**Whegged rover for lunar cave exploration trials**

**Who and why**
- Our research institute's robotics workshop builds it for its own field campaigns on volcanoes, as a stand-in for lunar craters and lava caves.
- Ordinary rovers stop at boulders and at the cave mouth. This one should drop in and drive on.
- It is a rover on rimless, spoked wheels ("whegs"), driven by radio.

**Goals**
- Climb a single step of 350 mm.
- Climb a lasting slope of 30 degrees with full payload.
- Reach 1.5 m/s on level ground.
- Survive a fall of 1.5 m, land either way up and drive on.
- Run for 4 hours at an average of 100 W.
- Show the driver the way ahead and behind in full darkness.

**Payload**
- Two instruments of 6 kg, one near each end.
- Each is up to 100 x 80 x 40 mm, on M4 screws at a 25 mm grid.
- Each gets 12 V at 1 A and CAN.

**Limits**
- At most 550 mm wide and 1,300 mm long.
- At most 22 kg without payload, so that two people can carry it over rough ground.

**Environment**
- Sharp volcanic grit, rain, and 3,000 m of height between valley and test site in one day.

**Safety and handling**
- A switch on the rover and a radio signal must each cut drive power.
- A light line of 4 mm, pulling up to 50 N, can be tied on near the tail.
- Broken wheel parts must be changeable in the field with hand tools.

**Volume and cost**
- Three rovers a year.
- A premium research machine: performance comes before cost, but we won't pay for tooling that three a year can't justify.

**Design reasoning**

**What the cave asks of the layout**

I size for 20 kg empty and 32 kg with both instruments. A rigid chassis with 800 mm between end axles would tilt by 26 degrees on a 350 mm step (asin 350/800) and lift its middle wheels. Four wheels 400 mm apart would stand at 61 degrees on it (asin 350/400), with little left before they tip back. So I take three flat modules in a row with two wheels each, linked by joints that bend in pitch and roll. The modules behind push while the front one climbs.

Each wheel has three spokes, with feet reaching 180 mm from the axle. Four spokes would ride smoother, but the gap between neighbouring feet shrinks, and that gap is what hooks over an edge. The price is bobbing: on two feet the axle sinks to about 105 mm. The belly lies 36 mm below the axle, so some 70 mm stays clear. The computer must control the wheels' phase, so each wheel needs an absolute angle.

Axles stand 400 mm apart, which leaves 40 mm between wheel circles on level ground.

**A spine without bearings**

A sprung universal joint would put bearings and seals in the grit. I use a flat acetal plate, 5 mm thick and 90 mm wide, with 111 mm between its eyes. It is soft in pitch and roll but stiff in yaw, which skid steering needs. Clamped solid, 45 degrees of pitch would stress it to about 50 MPa (2,800 MPa x 5 x 0.785 / (2 x 111)). Rubber rings above and below each eye let the ends rock and take part of that.

The plate can't stop itself, so a 12.7 mm bar of 7075 aluminium floats in a slot along its middle. When each clamp has tilted by 22.5 degrees, the bar cocks between the jaws and takes all further moment. Two drives at their peak give 46 N m. The plate carries about 9 of that, and the remaining 37 N m on a section modulus of 201 mm³ is 185 MPa. At this stop the axles are still 377 mm apart, so the wheels don't meet.

**Drives that fit between the walls**

Skid steering sets one load. The two loaded end modules weigh about 23 kg. At a friction of 0.6 and 400 mm from the turning centre they resist with 54 N m. At 225 mm from the centre line that is 240 N over six wheels, or 7.2 N m each. Slopes ask more, because rimless wheels share load unevenly. I choose 11 N m rated and 23 N m peak.

Motors in the hubs would take the knocks and bring wires and more seals out into the grit. Inside the housing, a frameless motor and a flat 50:1 strain wave set make a drive 64 mm across that ends 105.5 mm from the outer wall face. Two of them in a 390 mm body leave 179 mm between, enough for a 152 mm battery. The drive also sets the height: 64 mm plus 2.4 mm of air and 1.6 mm of skin above and below makes 72 mm.

At 65% efficiency, 11 N m needs 0.34 N m of motor torque against 0.5 lasting, and 23 N m needs 0.71 against 1.7 peak. At 130 rpm the motor makes 37 V (681 rad/s x 0.055), below the pack's 43.2 V.

Two 25 x 37 x 7 bearings carry the output shaft, 21 mm apart, with the wheel's middle 40.5 mm beyond the outer one. That bearing therefore sees 2.9 times the wheel load. With a static rating near 2.6 kN, it stands about 890 N at the wheel, which a hard landing can exceed. A key passes the torque to the wheel's collar: 2,300 N on about 20 mm² is near 120 MPa, which 6061 carries, as it yields at about 275.

**Spokes that give first**

Spokes are acetal, 44 mm wide, 7 mm thick at the root, 6 mm in the bow and 4 mm at the tip. At 23 N m on one foot the tip force is 128 N. The worst section is where the root's knee runs into the bow, 125 mm inward and 5.9 mm thick: 16 N m on 255 mm³ is 63 MPa before the weight's share. With payload that is 52 N acting 51 mm aside, which makes 73 MPa, past acetal's yield of 65 to 70. The servo drives limit torque to 23 N m, which isn't low enough: the tougher spokes asked for below must carry this load too, also when it repeats, or the limit must come down. Four M4 screws free a spoke. The C shape blocks a power driver, so they are turned with a hand key.

**Making three a year**

Housings and lids are milled from 6061 plate, drive parts turned, brackets and plates laser-cut, and the camera pod and small covers printed in PA12. Castings would need tools that three rovers never repay. The TPU feet are the exception: 54 a year could be moulded, with 0.5 degrees of draft from the middle to each side so that a simple tool opens. The first set is printed, which stays the cheaper route if layers prove tough enough.

**Keeping grit out and pressure even**

The lid's seam lies 16.5 mm above the axle, lower than the top of the drive's bore. I let the seam rise over each drive, so the bore stays whole and the lid seal is one closed ring. Climbing 3,000 m leaves about 30 kPa inside a sealed box; on 0.08 m² of lid that is 2.4 kN. Each module therefore has a membrane breather.

**Power, wires and stopping**

One 43.2 V, 10 Ah pack lies on crushable foam in the middle module. The main switch and the radio's RUN line are in series with a contactor coil, so either cuts all drives. Braking energy that a full pack can't take goes to a resistor on the floor. Servo drives sit on the floor too, which cools them.

Drive power crosses each vertebra in one hose, and signals and 12 V in another. Both have plugs at each end, so an end module comes off after two plugs and the two M8 screws of one clamp plate. No wire enters a wheel. A stereo camera and lamp sit on the nose. A second camera and two lamps look out through the tail.

**Putting it together**

Each drive is built and run on the bench, lowered into its housing and pushed outward into the wall. Electronics follow, then the battery and, above it, the deck with the power board. The modules are laid in line, the vertebrae clamped and the hoses plugged in. Lids go on next and wheels last, all curving the same way.

**Check against the brief**

- Width: met, 500 mm over the hub covers against 550. Length: met, 1,160 mm over the feet against 1,300.
- Mass: I expect 18 to 20 kg against 22; to be confirmed on the scales, with the stronger parts and any brakes included.
- Payload: room met for 100 x 80 x 40 mm, with a plate of 156 x 125 mm and 48 mm under the lid's ribs. Grid, 12 V at 1 A and CAN are provided.
- Speed: to be tested. The drives are fast enough: a turn covers at least 930 mm, so 1.5 m/s needs 97 rpm and 28 V, which a nearly empty pack still gives. But at that pace an axle would have to drop faster than gravity pulls it, so the wheels may hop. The new spokes and bearings must be sized for these repeated landings too.
- Slope of 30 degrees with full payload: missed. I estimate 11 to 13 N m per drive, against the rated 11. About 25 degrees is the lasting limit; empty, 30 degrees takes only 7 to 8 N m. Grip is open in both cases: it needs a friction of 0.58 (tan 30), hardly less than the 0.6 assumed for steering. It must be measured on grit, and the tread changed if it falls short. A 50:1 strain wave set rated for at least 14 N m must go in, to match the servo drive's lasting 8 A (8 x 0.055 x 50 x 0.65); it may thicken the modules, and the slope's real torque has to be measured.
- Step of 350 mm: to be tested.
- Fall of 1.5 m: missed. Suppose that all six wheels share the landing and the spokes bend by the whole 144 mm from foot to belly. With payload that is still 516 J (32 x 9.81 x 1.644), and a force that rises evenly peaks at about 1,200 N per wheel (2 x 516 / 0.144 / 6), against the bearing's 890. Spokes may break and output bearings may dent. Tougher spokes that bend at least as far, perhaps of thinner glass-fibre laminate, and stronger bearings must be sized from the landing load, and the fall then tested.
- Either way up: to be tested. The wheels reach past the body on both sides. A stiff mushroom antenna, with its tip 109 mm above the axle, would touch the ground upside down when both middle wheels stand on two feet, and a landing on the roof could break it. I therefore use a flexible rubber one. It ends 87 mm above the axle, 18 mm short of flat ground, and folds and springs back where rocks reach it. Its range has to be tested, also with the rover on its back.
- Run time: to be tested. A new pack gives 432 Wh / 100 W = 4.3 h, a thin margin that cold or age can use up; if it does, the pack needs cells of more than 5 Ah. The 12 V side without payload takes about 32 W of the 100.
- Sight ahead and behind: provided; range in darkness to be tested.
- Grit, rain and height: sealed and vented; to be tested.
- Stop: both ways cut drive power. There are no brakes, so on a slope the rover can roll until its wheels settle on two feet; to be tested. There a free wheel should stand on slopes of up to about 50 degrees (lower foot 129 mm out, axle 105 mm up: atan 129/105). A weighted frame on six loose wheels must show on 30 degrees that it stops so; if it rolls on, brakes must go in.
- Line: met. 50 N at the tip of the cleat's horn gives 16 MPa, against about 45 for printed PA12.
- Field repair: hand tools suffice for spokes and modules, and also for feet (two M5 bolts) and whole wheels (three M4 screws).
- Cost: not costed. The foot mould is the one tool to question. Print the first set, and order the mould only if those feet fail.

The model that follows doesn't have the stronger reducer, spokes and bearings yet. These and the need for brakes must be settled before it is released for building; the feet needn't delay it.

design.py (build123d, millimetres) builds the pieces and their assembly, and ends with product, the parts list, where each made piece names the folder of its shop programs. Its other words: bodies: what moves as one, the first standing still; joins: how the copies of a body hold; joints: a tree, each at 0 in the pose drawn; stops: copies that meet at the end of a range; couples: gears, screws, belts and cables; rolls: how it runs on the floor; springs: their two ends; cables: drawn only; order: each copy with the way it comes from, and how far; show: about six seconds of the product at work; along: threaded on before the wire is fixed; wobbles: wheels off centre; bends: pressed aside as the other moves; carries: the load of its use; yearly: how many are made in a year; spec: the ratings, loads, sizes and flows of such a product; drives: what moves each axis; tools: tool points with their payload; tolerances: datums, sizes and fits that matter, by piece. Part 1 of 3:

FILE: design.py
"""Cave rover: three aluminium modules, two acetal vertebrae and six rimless wheels."""
import math
from functools import cache

from build123d import *


# ---- Stance. A module's origin is the middle of its axle; the nose points to -y.
AXLE_PITCH = 400
MIDDLE_TILT = (4.9, -1.5)  # pitch and roll on the ground
FRONT_FLEX, REAR_FLEX = (-0.4, -4.4), (-8.4, 0.9)  # pitch and roll across each vertebra
PITCH_RANGE, ROLL_RANGE = 45, 25  # each way from a flat vertebra; pitch ends at the stop bar, 14 degrees before the wheels would meet
RIDE_HEIGHT = 174.75
WHEEL_ANGLES = {"front left": 31, "front right": -7, "middle left": 54, "middle right": 35, "rear left": 64, "rear right": 52}

# ---- Housings and lids
HALF_WIDTH, HALF_HEIGHT, CORNER = 195, 36, 52.5
MIDDLE_END, INNER_END, OUTER_END = 105, 124, 86
ENDS = {"front": (-OUTER_END, INNER_END), "middle": (-MIDDLE_END, MIDDLE_END), "rear": (-OUTER_END, INNER_END)}
SEAM, TOP_BEVEL, BOTTOM_BEVEL = 16.5, 13, 12
PAD_HALF, TOP_PAD, BOTTOM_PAD = 32, 34.5, -31.5  # the bevels stop short of each drive
WALL, THICK_WALL, SKIN = 3.6, 5.5, 1.6
PILLOW, PILLOW_HALF = 14, 43  # the thick wall that carries a drive
BOSSES, BOSS_DEPTH = ((40, 52), (129, HALF_WIDTH - CORNER)), 16  # round the lid and clamp screws
# The room narrows in three steps behind each bevel: inset at the sides and at the ends, corner radius
STEPS = ((WALL, WALL, CORNER - WALL), (PILLOW, 7, 42), (PILLOW, BOSS_DEPTH, 33))
FLOORS, CEILINGS = (-24, -27.5, SKIN - HALF_HEIGHT), (22.5, 27.5, HALF_HEIGHT - SKIN)
POCKET_R, RIB, ISLAND_D = 6.8, 3, 8
DRIVE_X = HALF_WIDTH - PILLOW
LID_SCREW_X, LID_SCREW_INSET, LID_SCREW_SEAT = (-133, -46, 46, 133), 11, 30
SIDE_SCREW, SIDE_SCREW_SEAT, LID_CBORE = (186.5, 38), 28, 8
LID_TAP, SIDE_TAP = 7.6, 10.5
CORD_D, GROOVE_W, GROOVE_DEPTH = 1.5, 2, 1.15  # lid seal
HUMP_R, HUMP_RAMP, HUMP_FOOT, HUMP_PLAY = 26, 30, 8, 0.1  # behind each collar the seam and its seal rise over the drive's bore
LID_PLAY = 0.5  # between the lid and each drive's flange
SHELF_Y, SHELF_W, FLOOR_TAP = 56, 8, 6.5
END_RIB_X, END_RIB_Y, LID_RIB_X, LID_RIB_Y = 46, -38, 86, 4
SOCKET_X, SOCKET_Z, SOCKET_THREAD = 67, 2, (16, 1)
SERVICE_X, SERVICE_THREAD, SERVICE_D, CHARGE_BARREL = 112, (12, 1), 17, (14, 11)  # the charge socket, and a breather for each sealed module
ANTENNA_AT, SMA, SMA_HOLE, SMA_BARREL, SMA_NUT, SMA_H, STEM_H = (-146, 62), 6.35, 6.5, 9.6, 2, 12, 39  # SMA: 1/4-36 UNS

# ---- Screws (ISO 273, 4762, 7380 and 10642): clearance holes, pitches, and head diameter, head height and key
CLEAR = {2: 2.4, 2.5: 2.9, 3: 3.4, 4: 4.5, 5: 5.5, 6: 6.6, 8: 9}
PITCHES = {2: 0.4, 2.5: 0.45, 3: 0.5, 4: 0.7, 5: 0.8, 6: 1, 8: 1.25}
CAP_HEADS = {2: (3.8, 2, 1.5), 2.5: (4.5, 2.5, 2), 3: (5.5, 3, 2.5), 4: (7, 4, 3), 8: (13, 8, 6)}
BUTTON_HEADS = {3: (5.7, 1.65, 2), 4: (7.6, 2.2, 2.5), 5: (9.5, 2.75, 3), 6: (10.5, 3.3, 4)}
SUNK_HEADS, HEAD_FLANGE, TAPPING_PILOT = {3: (6.72, 0, 2), 5: (11.2, 0, 3)}, (11.8, 1), 1.7

# ---- Vertebra and its clamps. A clamp's y runs out from the wall.
CLAMP_HALF, CLAMP_REACH, CLAMP_BASE, CLAMP_CORNER = 53, 46, 10, 5
CLAMP_GAP, CLAMP_JAW, CLAMP_PLATE = 21, 4.5, 4.76
POST_X, POST_Y, POST_D = 26, 30, 13
CLAMP_CBORE, CLAMP_TAP = (11, 4), 11.5  # two M6 go from outside into the wall's bosses
# A rubber ring above and below each eye lets the vertebra's ends rock, and damps the spine.
BUFFER_BORE, BUFFER_D, BUFFER_FREE = 13.5, 26, 10
BUFFER_BITE = 0.3  # each is squeezed from 10 to 8 high, and is drawn as fitted, this far into the vertebra
POST_SPAN = AXLE_PITCH - MIDDLE_END - INNER_END - 2 * POST_Y
# On its buffers a vertebra gives 11 N m/rad in pitch and 30 in roll: 31 MPa at the pitch stop
VERTEBRA_W, VERTEBRA_WAIST, VERTEBRA_T, VERTEBRA_END, VERTEBRA_EYE = 90, 84, 5, 19, 14
WAIST_HALF = POST_SPAN / 2 - (CLAMP_REACH - POST_Y)
# A round bar floats between rubber feet in a slot of the vertebra. When a clamp has tilted by half the pitch range, the bar cocks between
# its jaw and its plate and takes all further moment: 185 MPa under two drives at their peak. It leaves roll free
BAR_D, BAR_CHAMFER, BAR_SLOT, BAR_SLOT_R, BAR_END_PLAY, BAR_FOOT = 12.7, 1.5, 14, 3.5, 1, (8, 4.5)
COCKED = math.radians(PITCH_RANGE / 2)
PIVOT_Y = CLAMP_REACH - (CLAMP_GAP * math.cos(COCKED) - BAR_D) / (2 * math.sin(COCKED))  # where the cocked bar crosses the clamp's middle
PIVOT_SPAN = POST_SPAN - 2 * (PIVOT_Y - POST_Y)
BAR_L = PIVOT_SPAN + (CLAMP_GAP - BAR_D * math.cos(COCKED)) / math.sin(COCKED) + 2 * BAR_CHAMFER
# Each hose ends in two sealed M17 plugs, whose nuts lock into its grooves.
PLUG_D, PLUG_L, PLUG_NUT, HOSE_NUT, HOSE_D = 21, 36, 19, 3, 15
SOCKET_STUB, SOCKET_FLANGE, SOCKET_BARREL, HOSE_BORE, HOSE_DEPTH, HOSE_BOW = 9, 4, (17, 16), 15.2, 8, 7.5

DRIVE_D, NOSE_D, NOSE_L, NOSE_PLAY, FLANGE_LEAD_IN, LEAD_IN = 64, 46, 13.8, 0.04, 1, 0.6
WALL_FLANGE, WAIST_D, GEAR_FLANGE = -8, 46, -24
WALL_SCREW_R, WALL_SCREW_ANGLES, WALL_CBORE = 28, (22.5, 157.5, 247.5, 292.5), (7.5, 5)
O_RING_AT, O_RING_GROOVE = 11, (43.6, 2)
BIG_BEARING, SMALL_BEARING = (25, 28.8, 37, 7), (12, 14.9, 21, 5)  # 6805 and 6801: bore, inner ring, outside, width
OUTER_BEARING, INNER_BEARING, SEAL_AT, SHOULDER_D = 0, -21, 8.8, 34
SEAT_PLAY = 0.02  # the rotor's outer rings are bonded, the large one while a setting plug centres it in the spline's register
CLOSE_PLAY = 0.01  # of the pilots, registers and output bearings, which centre the strain wave set
SEAT_PRESS, SEAT_BAND, SEAL_TRACK = 0.01, 0.007, 24.9  # inner rings sit on k6 against a shoulder, and pass over the seal's track, which its hard coat brings to h11
NUT_THREAD, NUT_L, NUT_RELIEF, NUT_PINS = (40, 1), 5, (40.4, 2), (16.5, 2.5, 2.2)
FLEX_AT, FLEX_D, FLEX_BOSS, FLEX_PILOT, FLEX_PCD, FLEX_ROOM = -27, 44, 2, 11, 18.5, 46
SPLINE_D, SPLINE_FACE, SPLINE_T, SPLINE_PCD, SPLINE_LIP = 60, -34.5, 5, 54, 2.2  # flat strain wave set, size 17
ACCESS_D, SPLINE_SCREWS, FLEX_SCREWS, WAVE_SCREWS = 6.2, 8, 9, 4  # nine M3 of class 12.9 grip 35 N m
MOTOR_FACE = SPLINE_FACE - SPLINE_T
WAVE_PILOT, WAVE_PCD = 12, 18.5
MOTOR_D, MOTOR_END, ROTOR_BEARING, MOTOR_WAIST = 60, -74, -49, (54, -48, -66)
STATOR_D, STATOR_BORE, STATOR_FACE, STACK, WINDING, WINDING_D, BOND = 50, 36.6, -54, 14, 4, 48, 0.04
ROTOR_D, ROTOR_BORE, ROTOR_FACE, ROTOR_L, ROTOR_END, ROTOR_WAY = 36, 30, -53, 16, -80.5, 7
CAP_T, CAP_PCD, CAP_ANGLES, CAP_BEARING, WAVE_SPRING = 3.5, 55, (30, 150, 270), -75.7, 0.5
LEAD_R, LEAD_HOLE = 21.5, 5
ENCODER_D, ENCODER_AT, ENCODER_ROOM, ENCODER_SCREW_R, ENCODER_COVER = 36, -82, 23, 14.75, 5.4
ENCODER_LEAD_R, ROD_D, ROD_THREAD, MAGNET_T, BOARD_T = 7, 4, 6, 2, 1.6
SHAFT_COLLAR_D, SHAFT_SHOULDER, SHAFT_END, SHAFT_END_D = 28, 14.7, 32, 20
KEY, KEY_L, KEY_AT, KEYWAY_DEPTH, KEYWAY_TOP = 6, 14, 23.5, 3.5, 12.8  # DIN 6885 A 6 x 6
COLLAR_D, COLLAR_NECK, COLLAR_RIM, COLLAR_END, END_WASHER = 58, 56, 3, 33, (8.4, 27, 5)
HUB_AT = PILLOW + 8
COLLAR_RIM_AT, ROD_START = (SHAFT_SHOULDER + HUB_AT - COLLAR_RIM) / 2, FLEX_AT - FLEX_BOSS + 0.2
SHAFT_TAP, FLEX_TAP, WAVE_TAP, MOTOR_TAP, ENCODER_TAP = 17, 7, 6, 5.5, 5.8  # depths of blind threads

# ---- Wheel. A spoke's sketch has u forward, to its convex side, and v outward.
WHEEL_W, HUB_D, HUB_FLAT, HUB_BORE, HUB_PCD, COVER_T = 44, 60, 27, 30, 42, 3.04
SCALLOP_R, SCALLOP_FLOOR, HUB_CBORE, HUB_DRAIN = 27, 21.5, (7.5, 11), 2.5
COVER_BORE, COVER_RING, COVER_KEYHOLE, COVER_HOLE, COVER_TAP = 13, (26, 2, 0.5), 5, 5.8, 10.5
ROOT_SCREW_U, SCREW_SPREAD, ROOT_WASHER = 4.5, 10, (4.3, 8, 0.5)
ROOT_T, ROOT_TAIL, TIP_T, TIP_TAIL, SEAT_R = 7, 12, 4, 16, 150
BOW_V, BOW_OUTER, BOW_INNER = 72.5, (-40, 88), (-45, 87)  # u of the centre, radius
KNEE_R, TIP_R = (35, 29), (10, 7)
FOOT_BACK, FOOT_R, FOOT_DROP, FOOT_SOLE, FOOT_WALL = 7.5, 28.5, 1, 4.5, 4
FOOT_RIBS, RIB_STEP, RIB_W, RIB_H = 11, 14, 3.2, 2.5
FOOT_ROOM, FOOT_EYE, FOOT_DRAFT = 18.5, (22.5, 5.8, 5), 0.5

# ---- Camera pod. Its z runs forward from the nose, and y up.
POD_Z, POD_DEPTH, BEZEL_T, POD_BACK = -2.5, 35, 6, 3
POD_TOP, POD_SIDE, POD_BOSS_D, POD_BOSS_L = (41, 21), (63, 13), 9, 17
POD_TOP_BOSS, POD_ROOM, POD_PANE, BEZEL_OPENING = 23, (106, 32, 10), (104, 33, 2), (98, 28, 10)
EAR_X, EAR_Y, EAR_DEPTH, EAR_R, EAR_WALL = -102, (-10, 10), 30, 16, 2
POD_CABLE = (-77, 13.5)  # x and diameter of the hole in the nose, which a USB-C plug passes
NOSE_BUSH = (9.5, 17, 1.5)  # bore, and diameter and thickness of its lip
NOSE_RING, BEZEL_SEAL, RING_PLAY = 14, 2.2, 0.4  # bore of the O-ring round that hole; from the pod's room to the middle of its seal
CAMERA, CAMERA_BACK, CAMERA_Y, CAMERA_SCREWS = (84, 22, 24), 9, -1.5, 45
LIGHT_BOX, LIGHT_TILT, LIGHT_AT = (64, 15, 24), 15, (29.5, 41)
LIGHT_BOARD, LIGHT_T, LIGHT_SCREW_X, LIGHT_SUNK, LIGHT_PANE = (57, 10), 0.8, 25, 5.4, (60.4, 12, 1.5)
HEAT_BLOCK, HEAT_BLOCK_X, HEAT_TAP, HEAT_BED = (23.5, 9.525, 12.7), 16.75, 5.2, 0.2  # two lead the lamp's heat into its box

FRAME, FRAME_Z, FRAME_T, TAIL_PANE_T = (276, 44, 6), -4, 2.28, 2
WINDOWS, WINDOW_H, WINDOW_R, FRAME_SCREW_Z = ((-89.5, 77), (0, 82), (89.5, 77)), 35, 5, (6, -17)
WALL_WINDOW_H, FRAME_TAP, PANE_HOLE = 31, 6.8, 5.5  # the pane grows 0.3 more than the wall in the heat
PANE_BED_W, PANE_BED_DEPTH = 1.5, 1.2  # a rebate round each window keeps the pane's silicone thick enough to follow it
BRACKET_T, BRACKET_R, BRACKET_Y, BRACKET_HALF, BRACKET_TOP = 1.52, 2, -65, 122, 12
BRACKET_SCREW_X, BRACKET_FOOT, LENS_HOLE, TAIL_CAMERA_SCREW = 110, (96, -53, -33), 15, 12
GUARD, GUARD_Y, GUARD_WALL, GUARD_FLOOR, GUARD_SLOT = (62, 56, 17, 12), -40, 4, 2.5, (46, 9)
GUARD_SCREWS, SWITCH_HOLE, SWITCH_RING = ((-41, GUARD_Y), (41, GUARD_Y), (0, 0)), 16.5, 17
CLEAT_AT, CLEAT, CLEAT_SCREW = (30, 12), (30, 8, 10), 4

# ---- Equipment
PLATE_T, PAYLOAD_PLATE, PLATE_TONGUE, PAYLOAD_SCREW_X = 3.04, (156, 125), (80, 106), 70  # tongue: width, and the y of its end
PAYLOAD_GRID, PAYLOAD_ROWS, LIGHTENING_D = 25, (6, 5), 21  # tapped M4
PAYLOAD_Y = SHELF_Y - 1.5 * PAYLOAD_GRID  # two rows straddle the shelf
OUTLET, OUTLET_Y, OUTLET_EARS = (40, 10, 8), 90, 50  # the payload's socket
SIDE_RUN, CROSS_RUN, CROSS_CLIP_X = -86, 101, 30  # the harness goes round the bay at this x and this y
CLIP, CLIP_LOOP, CLIP_RISE = (9, 14, 2), (11, 13, 2.5), 9.5
# Cased units: case, distance of the ears' holes, and the sockets on top
UNIT_BASE, HEADER, HEADER_X, HEADER_ROWS, COMPUTER_ROWS = 3, (16, 8, 3), 11, (-13, 0, 13), (-16.5, -5.5, 5.5, 16.5)
SERVO, SERVO_X, SERVO_EARS = (50, 40, 15), 128, 60
COMPUTER, COMPUTER_EARS = (56, 46, 14), 66
RADIO_CASE, RADIO_SOCKETS, CONTACTOR_CASE, STRIP_EARS, STRIP_Y = (58, 26, 15), (-18, 0, 18), (46, 26, 28), 72, 83.5
IMU_CASE, IMU_EARS, IMU_AT = (24, 18, 8), 34, (23, 50)
RESISTOR_BASE, RESISTOR_CASE, RESISTOR_EARS, RESISTOR_X, RESISTOR_TAP = (38, 25.4, 2), (22, 25.4, 10), 30, -158, 7.5  # SOT-227
TERMINAL, TERMINAL_X = (8, 3), 5.5
# The pack lies on foam over a thick floor, and the deck presses it down through more foam.
BATTERY, BAY_PLAY, BAY_FLOOR, CRUSH_PAD, BATTERY_PAD = (152, 130, 43), 1, 3.5 - HALF_HEIGHT, 4, 2
DRIVE_WAY = 44  # the gap in each side of the bay, through which a drive goes in
DECK, DECK_T, DECK_WAIST, DECK_POST, POST_L = (184, 124), 3.04, 82, (86, SHELF_Y), 40
DECK_WINDOWS, DECK_WINDOW_Y = ((-53, 47), (0, 32), (53, 47)), (17.5, 34)  # under the plugs' pins
DECK_LIGHTENING, DECK_LIGHTENING_X = (58, 25), 35
DECK_Z, STANDOFF_L, STANDOFF_HOLE = FLOORS[0] + POST_L, 5, 4.2
POWER_BOARD, POWER_END_HOLE, POWER_SIDE_HOLE, POWER_HOLE_D = (156, 72), 73, (23, 31), 3.2
# The power board's plugs: x, the edge that they face out of (-1 front, 1 rear), and the height of their pins
PLUGS = {"right drive": (-70, -1, 2.6), "front drives": (-53, -1, 4.1), "coil": (-36, -1, 2.6), "contactor": (0, -1, 5), "battery": (44, -1, 5),
         "front 12 V": (59, -1, 2.6), "left drive": (70, -1, 2.6), "brake": (-70, 1, 2.6), "charger": (-55, 1, 2.6), "rear drives": (-38, 1, 4.1),
         "radio": (0, 1, 2.6), "switch": (50, 1, 2.6), "rear 12 V": (60, 1, 2.6), "computer": (70, 1, 2.6)}

BOTTOM = (Align.CENTER, Align.CENTER, Align.MIN)
TOP = (Align.CENTER, Align.CENTER, Align.MAX)
SIDES = (1, -1)


def polar(r, angles):
    return [(r * math.cos(math.radians(a)), r * math.sin(math.radians(a))) for a in angles]


def spaced(count, start=0):
    return [start + k * 360 / count for k in range(count)]


def ears(span, x=0, y=0):
    return [(x + s * span / 2, y) for s in SIDES]


WALL_SCREWS = polar(WALL_SCREW_R, WALL_SCREW_ANGLES)
SPLINE_HOLES = polar(SPLINE_PCD / 2, spaced(SPLINE_SCREWS))
FLEX_HOLES = polar(FLEX_PCD / 2, spaced(FLEX_SCREWS, 90))
WAVE_HOLES = polar(WAVE_PCD / 2, spaced(WAVE_SCREWS))
CAP_HOLES = polar(CAP_PCD / 2, CAP_ANGLES)
ENCODER_HOLES = polar(ENCODER_SCREW_R, (0, 180))
HUB_HOLES, COVER_HOLES = polar(HUB_PCD / 2, spaced(3, 60)), polar(HUB_PCD / 2, spaced(3))
POSTS = [(s * POST_X, POST_Y) for s in SIDES]
POD_SCREWS = [(s * POD_SIDE[0], t * POD_SIDE[1]) for s in SIDES for t in SIDES]
BEZEL_SCREWS = [(s * POD_TOP[0], t * POD_TOP_BOSS) for s in SIDES for t in SIDES]
FRAME_SCREWS = [(x, z) for x in LID_SCREW_X for z in FRAME_SCREW_Z]
SIDE_SCREWS = [(s * SIDE_SCREW[0], t * SIDE_SCREW[1]) for s in SIDES for t in SIDES]
CLEAT_SCREWS = [(CLEAT_AT[0], CLEAT_AT[1] + s * CLEAT_SCREW) for s in SIDES]
PAYLOAD_SCREWS = [(s * PAYLOAD_SCREW_X, y) for s in (1, 0, -1) for y in (END_RIB_Y, SHELF_Y)]
SIDE_CLIPS, CROSS_CLIPS = [(SIDE_RUN, y) for y in (END_RIB_Y, SHELF_Y)], [(s * CROSS_CLIP_X, CROSS_RUN) for s in SIDES]
CLAMP_SCREWS = [(s * sum(BOSSES[0]) / 2, -CLAMP_JAW / 2) for s in SIDES]
BREATHER_X = {"front": SERVICE_X, "middle": -SERVICE_X, "rear": -SERVICE_X}  # along a spine wall
BRACKET_SCREWS = [(s * BRACKET_SCREW_X, END_RIB_Y) for s in SIDES]
DECK_POSTS = [(s * DECK_POST[0], t * DECK_POST[1]) for s in SIDES for t in SIDES]
POWER_HOLES = [(s * POWER_END_HOLE, 0) for s in SIDES] + [(s * POWER_SIDE_HOLE[0], t * POWER_SIDE_HOLE[1]) for s in SIDES for t in SIDES]
IMU_SCREWS, OUTLET_SCREWS, RESISTOR_SCREWS = ears(IMU_EARS, *IMU_AT), ears(OUTLET_EARS, 0, OUTLET_Y), ears(RESISTOR_EARS, RESISTOR_X, SHELF_Y)
BAY = tuple(size + 2 * BAY_PLAY for size in BATTERY[:2])
LIGHT_HOLES = [(s * LIGHT_SCREW_X, 0) for s in SIDES]
TAIL_LIGHTS = [x for x, _ in WINDOWS if x]
LIGHT_PLANE = Plane((0, *LIGHT_AT), x_dir=(1, 0, 0), z_dir=(0, -math.sin(math.radians(LIGHT_TILT)), math.cos(math.radians(LIGHT_TILT))))


# ---------------------------------------------------------------- sketches and features
def drill(plane, points, d, depth):
    """Holes into a plane, as a solid to subtract."""
    with BuildPart() as holes:
        with Locations(plane), Locations(*points):
            Cylinder(d / 2, depth, align=TOP)
    return holes.part


def tap(plane, points, d, depth):
    """Blind tapped holes: the thread, then two pitches of core hole and the drill's point."""
    core = (d - PITCHES[d]) / 2
    floor = depth + 2 * PITCHES[d]
    with BuildPart(mode=Mode.PRIVATE) as hole:
        revolve(section_of([(0, 0), (d, 0), (d, -depth), (2 * core, -depth), (2 * core, -floor), (0, -floor - 0.6 * core)]), Axis.Z)
    return [plane.location * Pos(*p) * hole.part for p in points]


def section_of(corners):
    """Half the section of a turned piece, from corners (diameter, z)."""
    with BuildSketch(Plane.XZ) as half:
        Polygon(*[(d / 2, z) for d, z in corners], align=None)
    return half.sketch


def ring(inside, outside, z0, z1):
    return section_of([(inside, z0), (outside, z0), (outside, z1), (inside, z1)])


def plan(module, inset=0):
    y0, y1 = ENDS[module]
    with BuildSketch() as outline:
        with Locations((0, (y0 + y1) / 2)):
            RectangleRounded(2 * (HALF_WIDTH - inset), y1 - y0 - 2 * inset, CORNER - inset)
    return outline.sketch


def lid_screws(module):
    y0, y1 = ENDS[module]
    return [(x, y) for y in (y0 + LID_SCREW_INSET, y1 - LID_SCREW_INSET) for x in LID_SCREW_X]


def spine_walls(module):
    """The end walls that carry a clamp, each as a plane that looks outward."""
    y0, y1 = ENDS[module]
    return [end_wall(y) for y in ((y0, y1) if module == "middle" else (y1,))]


def end_wall(y):
    return Plane((0, y, 0), x_dir=(-math.copysign(1, y), 0, 0), z_dir=(0, y, 0))


def side_wall(side, x=HALF_WIDTH):
    return Plane((side * x, 0, 0), x_dir=(0, side, 0), z_dir=(side, 0, 0))


def service_holes(module):
    """The breather's hole, and in the middle module the charge socket's."""
    return [(SERVICE_X, 0)] * (module == "middle") + [(BREATHER_X[module], 0)]


def floor_screws(module):
    servos = [p for s in SIDES for p in ears(SERVO_EARS, s * SERVO_X, -SHELF_Y if module == "middle" else SHELF_Y)]
    if module == "middle":
        return servos + ears(COMPUTER_EARS, SERVO_X, SHELF_Y) + ears(STRIP_EARS, 0, STRIP_Y) + ears(STRIP_EARS, 0, -STRIP_Y) + DECK_POSTS
    return servos + PAYLOAD_SCREWS + SIDE_CLIPS + BRACKET_SCREWS * (module == "rear")


def floor_bars(module, level):
    """Shelves, and at the deepest level ribs too: middle x, middle y, length in x, length in y."""
    across, along = 2 * HALF_WIDTH, 4 * MIDDLE_END
    if module == "middle":
        pad_end = RESISTOR_X + RESISTOR_BASE[0] / 2 + RIB
        shelves = [(0, 0, BAY[0] + 2 * RIB, BAY[1] + 2 * RIB), *[(0, t * SHELF_Y, across, SHELF_W) for t in SIDES],
                   *[(x, 0, ISLAND_D, along) for x, _ in ears(STRIP_EARS)], ((pad_end - HALF_WIDTH) / 2, SHELF_Y, pad_end + HALF_WIDTH, RESISTOR_BASE[1] + 1)]
        ribs = [(x, 0, RIB, along) for x, _ in ears(BAY[0] + RIB)]
    else:
        shelves = [(0, SHELF_Y, across, SHELF_W), (0, END_RIB_Y, across, RIB)]
        ribs = [(s * END_RIB_X, 0, RIB, along) for s in SIDES]
    return ([], shelves, shelves + ribs)[level]


def lid_bars(module, level):
    ribs = [*[(s * LID_RIB_X, 0, RIB, 4 * MIDDLE_END) for s in SIDES], (0, LID_RIB_Y, 2 * LID_RIB_X, RIB)]
    if module == "rear":
        ribs.append((*CLEAT_AT, ISLAND_D, 2 * CLEAT_SCREW + ISLAND_D))
    return ribs if level == 2 else []


def rib_islands(module):
    """The screws on an end module's outer rib share three islands: middle x and length."""
    xs = [x for x, y in floor_screws(module) if y == END_RIB_Y]
    groups = [[x for x in xs if x < 0], [0], [x for x in xs if x > 0]] if xs else []
    return [((min(group) + max(group)) / 2, max(group) - min(group) + ISLAND_D) for group in groups]


@cache
def room(module, level, lid=False):
    """One step of the pocket in a housing or lid, with a radius for the cutter in every corner."""
    y0, y1 = ENDS[module]
    side, end, corner = STEPS[level]
    pillow = PILLOW - LID_PLAY * lid
    bars = list((lid_bars if lid else floor_bars)(module, level))
    bars += [(s * HALF_WIDTH, 0, 2 * pillow, 2 * (PILLOW_HALF - 2 * LID_PLAY * lid)) for s in SIDES]
    bars += [(s * (x0 + x1) / 2, y, x1 - x0, 2 * BOSS_DEPTH) for x0, x1 in BOSSES for s in SIDES for y in (y0, y1)]
    if lid:
        islands = [(x, y, ISLAND_D) for x, y in GUARD_SCREWS if module == "rear" and level == 2]
    else:
        bars += [(0, y, 2 * LID_SCREW_X[-1], 2 * THICK_WALL) for y in ((y1,) if module == "rear" else (y0, y1))]
        islands = [(x, END_RIB_Y, length) for x, length in rib_islands(module) if level]
    with BuildSketch() as free:
        with Locations((0, (y0 + y1) / 2)):
            RectangleRounded(2 * (HALF_WIDTH - min(side, pillow)), y1 - y0 - 2 * end, corner)
        for x, y, length, width in bars:
            with Locations((x, y)):
                Rectangle(length, width, mode=Mode.SUBTRACT)
        for x, y, length in islands:
            with Locations((x, y)):
                SlotOverall(length, ISLAND_D, mode=Mode.SUBTRACT)
    return Sketch([bay.fillet_2d(POCKET_R, [v for v in bay.vertices() if is_corner(bay, v)]) for bay in free.faces()])


def battery_bay(inset=0):
    with BuildSketch() as bay:
        RectangleRounded(BAY[0] - 2 * inset, BAY[1] - 2 * inset, POCKET_R)
    return bay.sketch


def drive_way():
    with BuildSketch() as gap:
        RectangleRounded(BAY[0] + 2 * (RIB + POCKET_R + 1), DRIVE_WAY, POCKET_R)
    return gap.sketch


def is_corner(bay, vertex):
    """True where a bay's rim has a corner that a round cutter can't reach."""
    at = Vector(vertex)
    ways = [e % 0 if (e @ 0 - at).length < 1e-5 else -(e % 1) for e in bay.edges() if min((e @ 0 - at).length, (e @ 1 - at).length) < 1e-5]
    return len(ways) == 2 and (ways[0] + ways[1]).length > 0.05 and bay.is_inside(at + (ways[0] + ways[1]) * 0.2)


def hump(rise=0, play=0):
    """What lies under the seam at a drive, seen along the axle. rise lifts its whole top, and play only the arc and ramps."""
    ramp, base, seam, radius = math.radians(HUMP_RAMP), SEAM - 2 * GROOVE_DEPTH, SEAM + rise, HUMP_R + rise + play
    apex = radius / math.cos(ramp)
    foot = (apex - seam) / math.tan(ramp)
    with BuildSketch() as outline:
        Polygon((-PAD_HALF, base), (PAD_HALF, base), (PAD_HALF, seam), (foot, seam), (0, apex), (-foot, seam), (-PAD_HALF, seam), align=None)
        fillet(outline.vertices().filter_by(lambda v: abs(abs(v.X) - foot) < 0.01), HUMP_FOOT - rise)
        fillet(outline.vertices().sort_by(Axis.Y)[-1], radius)
    return outline.sketch


def seal_path(module):
    """The middle line of the lid seal: one closed ring, which rises over both drives."""
    inset, rise = WALL / 2, CORD_D / 2 - GROOVE_DEPTH
    x, z = HALF_WIDTH - inset, SEAM + rise
    humps = [edge for s in SIDES for edge in (side_wall(s, x) * hump(rise)).edges() if edge.center().Z > z - 0.01]
    with BuildLine() as path:
        for way, end in zip((-1, 1), ENDS[module]):
            y = end - way * inset
            FilletPolyline((x, way * PAD_HALF, z), (x, y, z), (-x, y, z), (-x, way * PAD_HALF, z), radius=CORNER - inset)
        add(humps)
    return path.wire()


def drive_pad(foot, top):
    """The section of the pad that interrupts a bevel, in y and z."""
    narrow = PAD_HALF - abs(top - foot)
    with BuildSketch(Plane.YZ) as pad:
        Polygon((-PAD_HALF, foot), (PAD_HALF, foot), (narrow, top), (-narrow, top), align=None)
    return pad.sketch


def window_row(height, z, margin=0):
    with BuildSketch() as row:
        for x, width in WINDOWS:
            with Locations((x, z)):
                RectangleRounded(width + 2 * margin, height + 2 * margin, WINDOW_R + margin)
    return row.sketch


# ---------------------------------------------------------------- housings and lids
def drive_bore():
    """With a lead-in at the inner end, where the drive and its O-ring enter."""
    with BuildPart() as bore:
        revolve(section_of([(0, 0), (NOSE_D, 0), (NOSE_D, LEAD_IN - PILLOW), (NOSE_D + 2 * LEAD_IN, -PILLOW), (0, -PILLOW)]), Axis.Z)
    return bore.part


def make_housing(module):
    floor, land = Plane.XY.offset(FLOORS[0]), (WALL - GROOVE_W) / 2
    with BuildPart() as tub:
        extrude(Pos(Z=SEAM) * plan(module), -SEAM - HALF_HEIGHT)
        chamfer(tub.edges().group_by(Axis.Z)[0], BOTTOM_BEVEL)
        for s in SIDES:
            extrude(Pos(X=s * DRIVE_X) * drive_pad(BOTTOM_BEVEL - HALF_HEIGHT, BOTTOM_PAD), PILLOW, dir=(s, 0, 0))
        for level, z in enumerate(FLOORS):
            extrude(Pos(Z=z) * room(module, level), SEAM - z, dir=(0, 0, 1), mode=Mode.SUBTRACT)
        if module == "middle":
            for sketch in (battery_bay(), drive_way()):
                extrude(Pos(Z=BAY_FLOOR) * sketch, SEAM - BAY_FLOOR, mode=Mode.SUBTRACT)
        with BuildSketch(Plane.XY.offset(SEAM)):
            add(plan(module, land))
            add(plan(module, land + GROOVE_W), mode=Mode.SUBTRACT)
        extrude(amount=-GROOVE_DEPTH, mode=Mode.SUBTRACT)
        for s in SIDES:
            extrude(side_wall(s) * hump(), PILLOW, dir=(-s, 0, 0))
            extrude(side_wall(s, HALF_WIDTH - land) * (hump() - hump(-GROOVE_DEPTH)), GROOVE_W, dir=(-s, 0, 0), mode=Mode.SUBTRACT)
        holes = [*tap(Plane.XY.offset(SEAM), lid_screws(module), 4, LID_TAP), *tap(Plane.XY.offset(SEAM), SIDE_SCREWS, 4, SIDE_TAP),
                 *tap(floor, floor_screws(module), 3, FLOOR_TAP)]
        for wall in map(side_wall, SIDES):
            holes += [wall.location * drive_bore(), drill(wall, WALL_SCREWS, CLEAR[4], PILLOW), drill(wall, WALL_SCREWS, *WALL_CBORE)]
        for wall in spine_walls(module):
            holes += [*tap(wall, CLAMP_SCREWS, 6, CLAMP_TAP), drill(wall, [(s * SOCKET_X, SOCKET_Z) for s in SIDES], SOCKET_THREAD[0], SOCKET_STUB)]
        holes += [drill(end_wall(ENDS[module][1]), service_holes(module), SERVICE_THREAD[0], THICK_WALL)]
        outer = end_wall(ENDS[module][0])
        if module == "front":
            holes += [drill(outer, [(x, y + POD_Z) for x, y in POD_SCREWS], 3, THICK_WALL), drill(outer, [(POD_CABLE[0], POD_Z)], POD_CABLE[1], THICK_WALL)]
        elif module == "middle":
            holes += tap(floor, RESISTOR_SCREWS, 4, RESISTOR_TAP)
        else:
            holes += tap(outer, FRAME_SCREWS, 4, FRAME_TAP)
            extrude(outer * window_row(WALL_WINDOW_H, FRAME_Z), -BOSS_DEPTH, mode=Mode.SUBTRACT)
            extrude(outer * window_row(WALL_WINDOW_H, FRAME_Z, PANE_BED_W), -PANE_BED_DEPTH, mode=Mode.SUBTRACT)
        add(holes, mode=Mode.SUBTRACT)
    return tub.part


def make_lid(module):
    top = Plane.XY.offset(HALF_HEIGHT)
    with BuildPart() as lid:
        extrude(Pos(Z=SEAM) * plan(module), HALF_HEIGHT - SEAM)
        chamfer(lid.edges().group_by(Axis.Z)[-1], TOP_BEVEL)
        for s in SIDES:
            extrude(Pos(X=s * DRIVE_X) * drive_pad(HALF_HEIGHT - TOP_BEVEL, TOP_PAD), PILLOW, dir=(s, 0, 0))
        for level, z in enumerate(CEILINGS):
            extrude(Pos(Z=SEAM) * room(module, level, True), z - SEAM, dir=(0, 0, 1), mode=Mode.SUBTRACT)
        for s in SIDES:
            extrude(side_wall(s) * hump(play=HUMP_PLAY), PILLOW, dir=(-s, 0, 0), mode=Mode.SUBTRACT)
        holes = []
        for screws, seat in ((lid_screws(module), LID_SCREW_SEAT), (SIDE_SCREWS, SIDE_SCREW_SEAT)):
            holes += [drill(top, screws, CLEAR[4], HALF_HEIGHT), drill(top, screws, LID_CBORE, HALF_HEIGHT - seat)]
        if module == "middle":
            holes += [drill(top, [ANTENNA_AT], SMA_HOLE, TOP_BEVEL)]
        if module == "rear":
            holes += [drill(top, [*GUARD_SCREWS, *CLEAT_SCREWS], 3, TOP_BEVEL), drill(top, [(0, GUARD_Y)], SWITCH_HOLE, TOP_BEVEL)]
        add(holes, mode=Mode.SUBTRACT)
    return lid.part


def make_front_housing():
    return make_housing("front")


def make_middle_housing():
    return make_housing("middle")


def make_rear_housing():
    return make_housing("rear")


def make_front_lid():
    return make_lid("front")


def make_middle_lid():
    return make_lid("middle")


def make_rear_lid():
    return make_lid("rear")


def make_seal_cord(module):
    path = seal_path(module)
    with BuildPart() as cord:
        with BuildSketch(Plane(path @ 0, z_dir=path % 0)):
            Circle(CORD_D / 2)
        sweep(path=path)
    return cord.part


# ---------------------------------------------------------------- spine
def clamp_outline():
    with BuildSketch() as outline:
        Rectangle(2 * CLAMP_HALF, CLAMP_REACH, align=(Align.CENTER, Align.MIN))
        fillet(outline.vertices().group_by(Axis.Y)[-1], CLAMP_CORNER)
    return outline.sketch


def make_clamp():
    with BuildPart() as clamp:
        extrude(Pos(Z=-CLAMP_GAP / 2) * clamp_outline(), -CLAMP_JAW)
        Box(2 * CLAMP_HALF, CLAMP_BASE, CLAMP_GAP, align=(Align.CENTER, Align.MIN, Align.CENTER))
        with Locations(*POSTS):
            Cylinder(POST_D / 2, CLAMP_GAP)
        add(drill(Plane.XY.offset(CLAMP_GAP / 2), POSTS, 8, CLAMP_GAP + CLAMP_JAW), mode=Mode.SUBTRACT)
        add([drill(end_wall(CLAMP_BASE), CLAMP_SCREWS, CLEAR[6], CLAMP_BASE), drill(end_wall(CLAMP_BASE), CLAMP_SCREWS, *CLAMP_CBORE)], mode=Mode.SUBTRACT)
    return clamp.part


def make_clamp_plate():
    with BuildPart() as plate:
        with BuildSketch():
            add(clamp_outline())
            with Locations(*POSTS):
                Circle(CLEAR[8] / 2, mode=Mode.SUBTRACT)
        extrude(amount=CLAMP_PLATE)
    return plate.part


def make_buffer():
    return make_ring(BUFFER_BORE, BUFFER_D, (CLAMP_GAP - VERTEBRA_T) / 2 + BUFFER_BITE)


def vertebra_outline():
    sag = (VERTEBRA_W - VERTEBRA_WAIST) / 2
    radius = (WAIST_HALF ** 2 + sag ** 2) / (2 * sag)
    with BuildSketch() as outline:
        RectangleRounded(VERTEBRA_W, POST_SPAN + 2 * VERTEBRA_END, CLAMP_CORNER)
        with GridLocations(VERTEBRA_WAIST + 2 * radius, 0, 2, 1):
            Circle(radius, mode=Mode.SUBTRACT)
    return outline.sketch


def bar_slot():
    with BuildSketch() as slot:
        RectangleRounded(BAR_SLOT, BAR_L + 2 * BAR_END_PLAY, BAR_SLOT_R)
    return slot.sketch


def make_vertebra():
    with BuildPart() as link:
        extrude(vertebra_outline(), VERTEBRA_T / 2, both=True)
        extrude(bar_slot(), VERTEBRA_T, both=True, mode=Mode.SUBTRACT)
        with GridLocations(2 * POST_X, POST_SPAN, 2, 2):
            Hole(VERTEBRA_EYE / 2)
    return link.part


def make_stop_bar():
    with BuildPart() as bar:
        Cylinder(BAR_D / 2, BAR_L)
        chamfer(bar.edges().filter_by(GeomType.CIRCLE), BAR_CHAMFER)
    return bar.part


def make_bar_foot():
    d, height = BAR_FOOT
    with BuildPart() as foot:
        revolve(section_of([(0, 0), (d, 0), (0.84 * d, -height), (0, -height)]), Axis.Z)
    return foot.part


def make_socket(stub, flange, barrel):
    """A sealed socket that screws into a wall from outside. Its contacts and the O-ring under its flange are left off"""
    d, length = barrel
    with BuildPart() as socket:
        revolve(section_of([(0, -SOCKET_STUB), (stub - 1.4, -SOCKET_STUB), (stub, 0.7 - SOCKET_STUB), (stub, 0), (flange, 0), (flange, SOCKET_FLANGE), (d, SOCKET_FLANGE),
                            (d, length), (d - 4, length), (d - 4, SOCKET_FLANGE + 2), (0, SOCKET_FLANGE + 2)]), Axis.Z)
        with GridLocations(2 * flange - 2, 0, 2, 1):
            Box(flange, flange, SOCKET_FLANGE, align=BOTTOM, mode=Mode.SUBTRACT)
    return socket.part


def make_plug():
    (barrel, face), start, bed = SOCKET_BARREL, SOCKET_FLANGE + 1, PLUG_L - HOSE_DEPTH
    with BuildPart() as plug:
        revolve(section_of([(0, face), (barrel, face), (barrel, start), (PLUG_D, start), (PLUG_D, PLUG_L), (HOSE_BORE, PLUG_L), (HOSE_BORE, bed), (0, bed)]), Axis.Z)
        revolve(ring(PLUG_D - 1, PLUG_D, PLUG_NUT, PLUG_NUT + 1), Axis.Z, mode=Mode.SUBTRACT)
    return plug.part


def make_charge_cap():
    (barrel, face), start = CHARGE_BARREL, SOCKET_FLANGE + 1
    with BuildPart() as cap:
        revolve(section_of([(0, face), (barrel, face), (barrel, start), (SERVICE_D, start), (SERVICE_D, face + 1.5), (SERVICE_D - 1, face + 2), (0, face + 2)]), Axis.Z)
    return cap.part


# ---------------------------------------------------------------- wheel drive
def make_bearing_housing():
    nose, seat, width = NOSE_D - NOSE_PLAY, BIG_BEARING[2] + CLOSE_PLAY, BIG_BEARING[3]
    (groove, groove_w), (relief, relief_w) = O_RING_GROOVE, NUT_RELIEF
    lip, thread_end = SPLINE_FACE - SPLINE_LIP, INNER_BEARING + 1
    with BuildPart() as housing:
        revolve(section_of([
            (seat + 1, NOSE_L), (nose - 1, NOSE_L), (nose, NOSE_L - 0.9), (nose, O_RING_AT + groove_w / 2), (groove, O_RING_AT + groove_w / 2),
            (groove, O_RING_AT - groove_w / 2), (nose, O_RING_AT - groove_w / 2), (nose, 0), (DRIVE_D - 2 * FLANGE_LEAD_IN, 0), (DRIVE_D, -FLANGE_LEAD_IN),
            (DRIVE_D, WALL_FLANGE), (WAIST_D, WALL_FLANGE), (WAIST_D, GEAR_FLANGE), (DRIVE_D, GEAR_FLANGE), (DRIVE_D, lip), (SPLINE_D + 0.6, lip), (SPLINE_D, lip + 0.3), (SPLINE_D, SPLINE_FACE),
            (FLEX_ROOM, SPLINE_FACE), (FLEX_ROOM, FLEX_AT + 0.5), (NUT_THREAD[0], FLEX_AT + 0.5), (NUT_THREAD[0], thread_end - relief_w),
            (relief, thread_end - relief_w), (relief, thread_end), (seat + 1, thread_end), (seat, thread_end + 0.5), (seat, OUTER_BEARING + width),
            (SHOULDER_D, OUTER_BEARING + width), (SHOULDER_D, SEAL_AT), (seat, SEAL_AT), (seat, NOSE_L - 0.5)]), Axis.Z)
        add([drill(Plane.XY, WALL_SCREWS, 4, -WALL_FLANGE), drill(Plane.XY, SPLINE_HOLES, ACCESS_D, -WALL_FLANGE),
             drill(Plane.XY.offset(GEAR_FLANGE), SPLINE_HOLES, CLEAR[3], GEAR_FLANGE - SPLINE_FACE)], mode=Mode.SUBTRACT)
    return housing.part


def make_bearing_nut():
    """Sets the play of the two output bearings. Two pin holes take the spanner."""
    thread, back, (pin_r, *pin) = NUT_THREAD[0], INNER_BEARING - NUT_L, NUT_PINS
    with BuildPart() as nut:
        revolve(section_of([(SHOULDER_D, INNER_BEARING), (thread - 1.4, INNER_BEARING), (thread, INNER_BEARING - 0.7), (thread, back + 0.7), (thread - 1.4, back),
                            (SHAFT_COLLAR_D, back), (SHAFT_COLLAR_D, INNER_BEARING - 1), (SHOULDER_D, INNER_BEARING - 1)]), Axis.Z)
        add(drill(inward(back), polar(pin_r, (0, 180)), *pin), mode=Mode.SUBTRACT)
    return nut.part


def make_output_shaft():
    seat, inner, end = BIG_BEARING[0] + SEAT_PRESS, INNER_BEARING + BIG_BEARING[3], SHAFT_END_D - 0.02
    outer = OUTER_BEARING + BIG_BEARING[3]
    pilot, pilot_end = FLEX_PILOT - CLOSE_PLAY, ROD_START
    with BuildPart() as shaft:
        revolve(section_of([(0, pilot_end), (pilot - 0.6, pilot_end), (pilot, pilot_end + 0.3), (pilot, FLEX_AT), (seat - 1, FLEX_AT), (seat, FLEX_AT + 0.5),
                            (seat, inner), (SHAFT_COLLAR_D, inner), (SHAFT_COLLAR_D, OUTER_BEARING), (seat, OUTER_BEARING), (seat, outer), (SEAL_TRACK, outer + 0.5),
                            (SEAL_TRACK, SHAFT_SHOULDER - 0.8), (SEAL_TRACK - 1, SHAFT_SHOULDER), (end, SHAFT_SHOULDER), (end, SHAFT_END - 0.5), (end - 1, SHAFT_END), (0, SHAFT_END)]), Axis.Z)
        with BuildSketch(Plane((0, SHAFT_END_D / 2 - KEYWAY_DEPTH, KEY_AT), x_dir=(0, 0, 1), z_dir=(0, 1, 0))):
            SlotOverall(KEY_L, KEY)
        extrude(amount=KEY, mode=Mode.SUBTRACT)
        add([*tap(Plane.XY.offset(SHAFT_END), [(0, 0)], 8, SHAFT_TAP), *tap(inward(FLEX_AT), FLEX_HOLES, 3, FLEX_TAP),
             *tap(inward(pilot_end), [(0, 0)], ROD_D, ROD_THREAD + 1.5)], mode=Mode.SUBTRACT)
    return shaft.part


def inward(z):
    """A face of the drive that looks towards the middle of the module."""
    return Plane((0, 0, z), x_dir=(-1, 0, 0), z_dir=(0, 0, -1))


def make_collar():
    rim, pilot = COLLAR_RIM_AT, HUB_BORE - 0.04
    with BuildPart() as collar:
        revolve(section_of([(SHAFT_END_D + 0.8, SHAFT_SHOULDER), (COLLAR_NECK, SHAFT_SHOULDER), (COLLAR_NECK, rim), (COLLAR_D, rim), (COLLAR_D, rim + COLLAR_RIM),
                            (COLLAR_NECK, rim + COLLAR_RIM), (COLLAR_NECK, HUB_AT), (pilot, HUB_AT), (pilot, COLLAR_END - 0.8), (pilot - 1.6, COLLAR_END),
                            (SHAFT_END_D, COLLAR_END), (SHAFT_END_D, SHAFT_SHOULDER + 0.4)]), Axis.Z)
        with Locations((0, 0, SHAFT_SHOULDER)):
            Box(KEY, KEYWAY_TOP, COLLAR_END, align=(Align.CENTER, Align.MIN, Align.MIN), mode=Mode.SUBTRACT)
        add(drill(Plane.XY.offset(HUB_AT), HUB_HOLES, 4, HUB_AT), mode=Mode.SUBTRACT)
    return collar.part


def make_collar_washer():
    bore, outside, thick = END_WASHER
    with BuildPart() as washer:
        revolve(section_of([(bore, 0), (outside, 0), (outside, thick - 1), (outside - 2, thick), (bore, thick)]), Axis.Z)
    return washer.part


def make_motor_housing():
    lip, seat, shoulder = MOTOR_FACE + SPLINE_LIP, BIG_BEARING[2] + SEAT_PLAY, ROTOR_BEARING + BIG_BEARING[3]
    bore, room_d, (waist, near, far) = STATOR_D + BOND, WINDING_D + 0.8, MOTOR_WAIST
    with BuildPart() as housing:
        revolve(section_of([
            (SPLINE_D + 0.6, lip), (DRIVE_D, lip), (DRIVE_D, MOTOR_FACE - 3), (MOTOR_D, MOTOR_FACE - 5), (MOTOR_D, near), (waist, near), (waist, far),
            (MOTOR_D, far), (MOTOR_D, MOTOR_END), (bore + 1, MOTOR_END),
            (bore, MOTOR_END + 0.5), (bore, STATOR_FACE), (room_d, STATOR_FACE), (room_d, ROTOR_BEARING), (seat + 1, ROTOR_BEARING), (seat, ROTOR_BEARING + 0.5),
            (seat, shoulder), (SHOULDER_D, shoulder), (SHOULDER_D, MOTOR_FACE - 0.8), (FLEX_ROOM, MOTOR_FACE - 0.8), (FLEX_ROOM, MOTOR_FACE),
            (SPLINE_D, MOTOR_FACE), (SPLINE_D, lip - 0.3)]), Axis.Z)
        add([*tap(Plane.XY.offset(MOTOR_FACE), SPLINE_HOLES, 3, MOTOR_TAP), *tap(inward(MOTOR_END), CAP_HOLES, 2.5, MOTOR_TAP)], mode=Mode.SUBTRACT)
    return housing.part

def make_rotor_shaft():
    big, small, magnet_seat, pilot = BIG_BEARING[0] + SEAT_PRESS, SMALL_BEARING[0] + SEAT_PRESS, ROTOR_BORE - BOND, WAVE_PILOT - CLOSE_PLAY
    rear, step = CAP_BEARING + SMALL_BEARING[3], ROTOR_FACE - ROTOR_L
    with BuildPart() as shaft:
        revolve(section_of([
            (ROTOR_WAY, MOTOR_FACE + 3), (pilot - 0.6, MOTOR_FACE + 3), (pilot, MOTOR_FACE + 2.7), (pilot, MOTOR_FACE), (big - 1, MOTOR_FACE), (big, MOTOR_FACE - 0.5),
            (big, ROTOR_BEARING), (SHAFT_COLLAR_D, ROTOR_BEARING), (SHAFT_COLLAR_D, ROTOR_FACE + 2), (ROTOR_BORE + 2, ROTOR_FACE + 2), (ROTOR_BORE + 2, ROTOR_FACE),
            (magnet_seat, ROTOR_FACE), (magnet_seat, step + 0.5), (magnet_seat - 1, step), (small + 2.4, step), (small + 2.4, rear), (small, rear),
            (small, ROTOR_END + 0.4), (small - 0.8, ROTOR_END), (ROTOR_WAY, ROTOR_END)]), Axis.Z)
        add(tap(Plane.XY.offset(MOTOR_FACE), WAVE_HOLES, 3, WAVE_TAP), mode=Mode.SUBTRACT)
    return shaft.part


def make_end_cap():
    seat, face, boss_end, floor = SMALL_BEARING[2] + SEAT_PLAY, MOTOR_END - CAP_T, CAP_BEARING + SMALL_BEARING[3], CAP_BEARING - WAVE_SPRING
    with BuildPart() as cap:
        revolve(section_of([
            (seat + 0.8, boss_end), (seat + 6, boss_end), (seat + 6, MOTOR_END + 1.2), (STATOR_D - 0.6, MOTOR_END + 1.2), (STATOR_D, MOTOR_END + 0.9), (STATOR_D, MOTOR_END),
            (MOTOR_D, MOTOR_END), (MOTOR_D, face), (ENCODER_D, face), (ENCODER_D, ENCODER_AT), (ENCODER_ROOM, ENCODER_AT), (ENCODER_ROOM, face),
            (seat - 2.5, face), (seat - 2.5, floor), (seat, floor), (seat, boss_end - 0.4)]), Axis.Z)
        add([drill(Plane.XY.offset(boss_end), CAP_HOLES, CLEAR[2.5], 10), drill(Plane.XY.offset(boss_end), [(0, LEAD_R)], LEAD_HOLE, 10),
             *tap(inward(ENCODER_AT), ENCODER_HOLES, 2.5, ENCODER_TAP)], mode=Mode.SUBTRACT)
    return cap.part


def make_encoder_rod():
    """Carries the wheel's angle through the hollow rotor to the encoder."""
    start, end = ROD_START, ROTOR_END + MAGNET_T
    with BuildPart() as rod:
        revolve(section_of([(0, start + ROD_THREAD), (ROD_D - 1, start + ROD_THREAD), (ROD_D, start + ROD_THREAD - 0.5), (ROD_D, start + 1.5), (ROD_D - 1, start + 1.5),
                            (ROD_D - 1, start), (ROD_D + 1, start), (ROD_D + 1, end), (0, end)]), Axis.Z)
    return rod.part


def make_encoder_cover():
    with BuildPart() as cover:
        Cylinder(ENCODER_D / 2, ENCODER_COVER, align=TOP)
        chamfer(cover.edges().sort_by(Axis.Z)[0], 0.5)
        Cylinder(ENCODER_ROOM / 2, ENCODER_COVER - 1.5, align=TOP, mode=Mode.SUBTRACT)
        with Locations((0, ENCODER_LEAD_R)):
            Box(9, 5, ENCODER_COVER, align=TOP, mode=Mode.SUBTRACT)
        add(drill(Plane.XY, ENCODER_HOLES, CLEAR[2.5], ENCODER_COVER), mode=Mode.SUBTRACT)
    return cover.part


def make_encoder():
    with BuildPart() as board:
        Cylinder(ENCODER_D / 2, BOARD_T, align=TOP)
        with Locations((0, 0), (7.5, 0)):
            Box(4, 4, 0.8, align=BOTTOM)
        with Locations((0, ENCODER_LEAD_R, -BOARD_T)):
            Box(8, 4, ENCODER_COVER, align=TOP)
        add(drill(Plane.XY, ENCODER_HOLES, CLEAR[2.5], BOARD_T), mode=Mode.SUBTRACT)
    return board.part


def make_stator():
    with BuildPart() as stator:
        revolve(ring(STATOR_BORE, STATOR_D, STATOR_FACE - STACK, STATOR_FACE), Axis.Z)
        revolve(ring(STATOR_BORE + 1.4, WINDING_D, STATOR_FACE - STACK - WINDING, STATOR_FACE + WINDING), Axis.Z)
    return stator.part


def make_circular_spline():
    with BuildPart() as spline:
        revolve(ring(FLEX_D + 0.2, SPLINE_D - CLOSE_PLAY, MOTOR_FACE, SPLINE_FACE), Axis.Z)
        add(drill(Plane.XY.offset(SPLINE_FACE), SPLINE_HOLES, CLEAR[3], SPLINE_T), mode=Mode.SUBTRACT)
    return spline.part


def make_flexspline():
    boss = BIG_BEARING[0]
    with BuildPart() as cup:
        revolve(section_of([(FLEX_PILOT, FLEX_AT), (boss, FLEX_AT), (boss, FLEX_AT - 0.7), (FLEX_D, FLEX_AT - 0.7), (FLEX_D, MOTOR_FACE), (FLEX_D - 1.2, MOTOR_FACE),
                            (FLEX_D - 1.2, FLEX_AT - 1.3), (boss, FLEX_AT - 1.3), (boss, FLEX_AT - FLEX_BOSS), (FLEX_PILOT, FLEX_AT - FLEX_BOSS)]), Axis.Z)
        add(drill(Plane.XY.offset(FLEX_AT), FLEX_HOLES, CLEAR[3], FLEX_BOSS), mode=Mode.SUBTRACT)
    return cup.part


def make_wave_generator():
    with BuildPart() as wave:
        revolve(ring(WAVE_PILOT, 28, MOTOR_FACE, MOTOR_FACE + 3), Axis.Z)
        revolve(ring(26, FLEX_D - 1.4, MOTOR_FACE, SPLINE_FACE), Axis.Z)
        add(drill(Plane.XY.offset(SPLINE_FACE), WAVE_HOLES, CLEAR[3], SPLINE_T), mode=Mode.SUBTRACT)
    return wave.part


def make_ring(inside, outside, height):
    """Washers, bearing rings, seals and magnets."""
    with BuildPart() as piece:
        revolve(ring(inside, outside, 0, height), Axis.Z)
    return piece.part


def make_inner_ring(size):
    return make_ring(size[0], size[1], size[3])


def make_outer_ring(size):
    """With the balls and seals, which lie 0.3 back from its faces."""
    _, inner, outside, width = size
    race = outside - (inner - size[0])
    with BuildPart() as piece:
        revolve(ring(race, outside, 0, width), Axis.Z)
        revolve(ring(inner + 0.1, race, 0.3, width - 0.3), Axis.Z)
    return piece.part


def make_lip_seal():
    shaft, outside, width = BIG_BEARING[0], BIG_BEARING[2] + 0.2, NOSE_L - SEAL_AT
    with BuildPart() as seal:
        revolve(section_of([(outside, 0), (outside, width), (shaft + 2, width), (shaft - 0.2, width - 2.5), (shaft - 0.2, width - 3.2), (shaft + 2.4, width - 3.2),
                            (shaft + 4, width - 1.5), (outside - 3, width - 1.5), (outside - 3, 0)]), Axis.Z)
    return seal.part


def make_o_ring(bore):
    with BuildPart() as o_ring:
        Torus((bore + CORD_D) / 2, CORD_D / 2)
    return o_ring.part


def make_key():
    with BuildPart() as key:
        with BuildSketch():
            SlotOverall(KEY_L - 0.2, KEY)
        extrude(amount=KEY)
    return key.part


# ---------------------------------------------------------------- wheel
def hub_outline():
    with BuildSketch() as outline:
        RegularPolygon(HUB_FLAT, 3, major_radius=False, rotation=-90)
        Circle(HUB_D / 2, mode=Mode.INTERSECT)
        with PolarLocations(SCALLOP_FLOOR + SCALLOP_R, 3, start_angle=-90):
            Circle(SCALLOP_R, mode=Mode.SUBTRACT)
    return outline.sketch


def hub_faces(start):
    """Three planes round the hub at the flats' distance, with x along the axle."""
    return [Plane((*polar(HUB_FLAT, [a])[0], WHEEL_W / 2), x_dir=(0, 0, 1), z_dir=(*polar(1, [a])[0], 0)) for a in spaced(3, start)]


ROOT_SCREWS = [(s * SCREW_SPREAD, t * ROOT_SCREW_U) for s in SIDES for t in SIDES]


def make_hub():
    outer = Plane.XY.offset(WHEEL_W)
    with BuildPart() as hub:
        extrude(hub_outline(), WHEEL_W)
        Hole(HUB_BORE / 2)
        chamfer(hub.edges().filter_by(GeomType.CIRCLE).filter_by(lambda e: abs(e.radius - HUB_BORE / 2) < 0.01), 0.5)
        holes = [drill(outer, HUB_HOLES, CLEAR[4], WHEEL_W), drill(outer, HUB_HOLES, *HUB_CBORE), drill(outer, COVER_HOLES, 5, COVER_TAP),
                 drill(outer, COVER_HOLES, 5 - PITCHES[5], WHEEL_W)]
        holes += [drill(flat, ROOT_SCREWS, 4, HUB_FLAT - 10) for flat in hub_faces(90)]
        holes += [drill(scallop, [(s * SCREW_SPREAD, 0) for s in SIDES], HUB_DRAIN, HUB_FLAT - 10) for scallop in hub_faces(-90)]
        add(holes, mode=Mode.SUBTRACT)
    return hub.part


def cover_outline():
    with BuildSketch() as outline:
        RegularPolygon(HUB_FLAT, 6, major_radius=False)
        Circle(HUB_D / 2, mode=Mode.INTERSECT)
    return outline.sketch


def make_hub_cover():
    middle, width, depth = COVER_RING
    with BuildPart() as cover:
        extrude(cover_outline(), COVER_T)
        revolve(ring(middle - width, middle + width, COVER_T - depth, COVER_T), Axis.Z, mode=Mode.SUBTRACT)
        with Locations(Plane.XY.offset(COVER_T)):
            Hole(COVER_BORE / 2)
            with Locations(*HUB_HOLES):
                Hole(COVER_KEYHOLE / 2)
            with Locations(*COVER_HOLES):
                CounterSinkHole(COVER_HOLE / 2, SUNK_HEADS[5][0] / 2, counter_sink_angle=90)
    return cover.part


def spoke_side(bow, low, high, knee, tip):
    """All that lies behind one face of the spoke."""
    with BuildSketch() as side:
        with Locations((bow[0], BOW_V)):
            Circle(bow[1])
        with Locations((-TIP_TAIL, low)):
            Rectangle(SEAT_R, high - low, align=(Align.MIN, Align.MIN), mode=Mode.INTERSECT)
        corners = side.vertices().filter_by_position(Axis.X, 1 - TIP_TAIL, SEAT_R).sort_by(Axis.Y)
        fillet(corners[0], knee)
        fillet(side.vertices().group_by(Axis.Y)[-1].sort_by(Axis.X)[-1], tip)
    return side.sketch


def spoke_outline():
    with BuildSketch() as outline:
        add(spoke_side(BOW_OUTER, HUB_FLAT, SEAT_R, KNEE_R[0], TIP_R[0]))
        add(spoke_side(BOW_INNER, HUB_FLAT + ROOT_T, SEAT_R - TIP_T, KNEE_R[1], TIP_R[1]), mode=Mode.SUBTRACT)
        with Locations((-ROOT_TAIL, HUB_FLAT)):
            Rectangle(TIP_TAIL, 4 * ROOT_T, align=(Align.MAX, Align.CENTER), mode=Mode.SUBTRACT)
        chamfer(outline.vertices().filter_by_position(Axis.X, -ROOT_TAIL - 0.1, 0.1 - ROOT_TAIL).sort_by(Axis.Y)[-1], 3)
    return outline.sketch


def across(v):
    """A plane square to the spoke's radius, with x along the axle and y forward."""
    return Plane((0, v, 0), x_dir=(0, 0, 1), z_dir=(0, 1, 0))
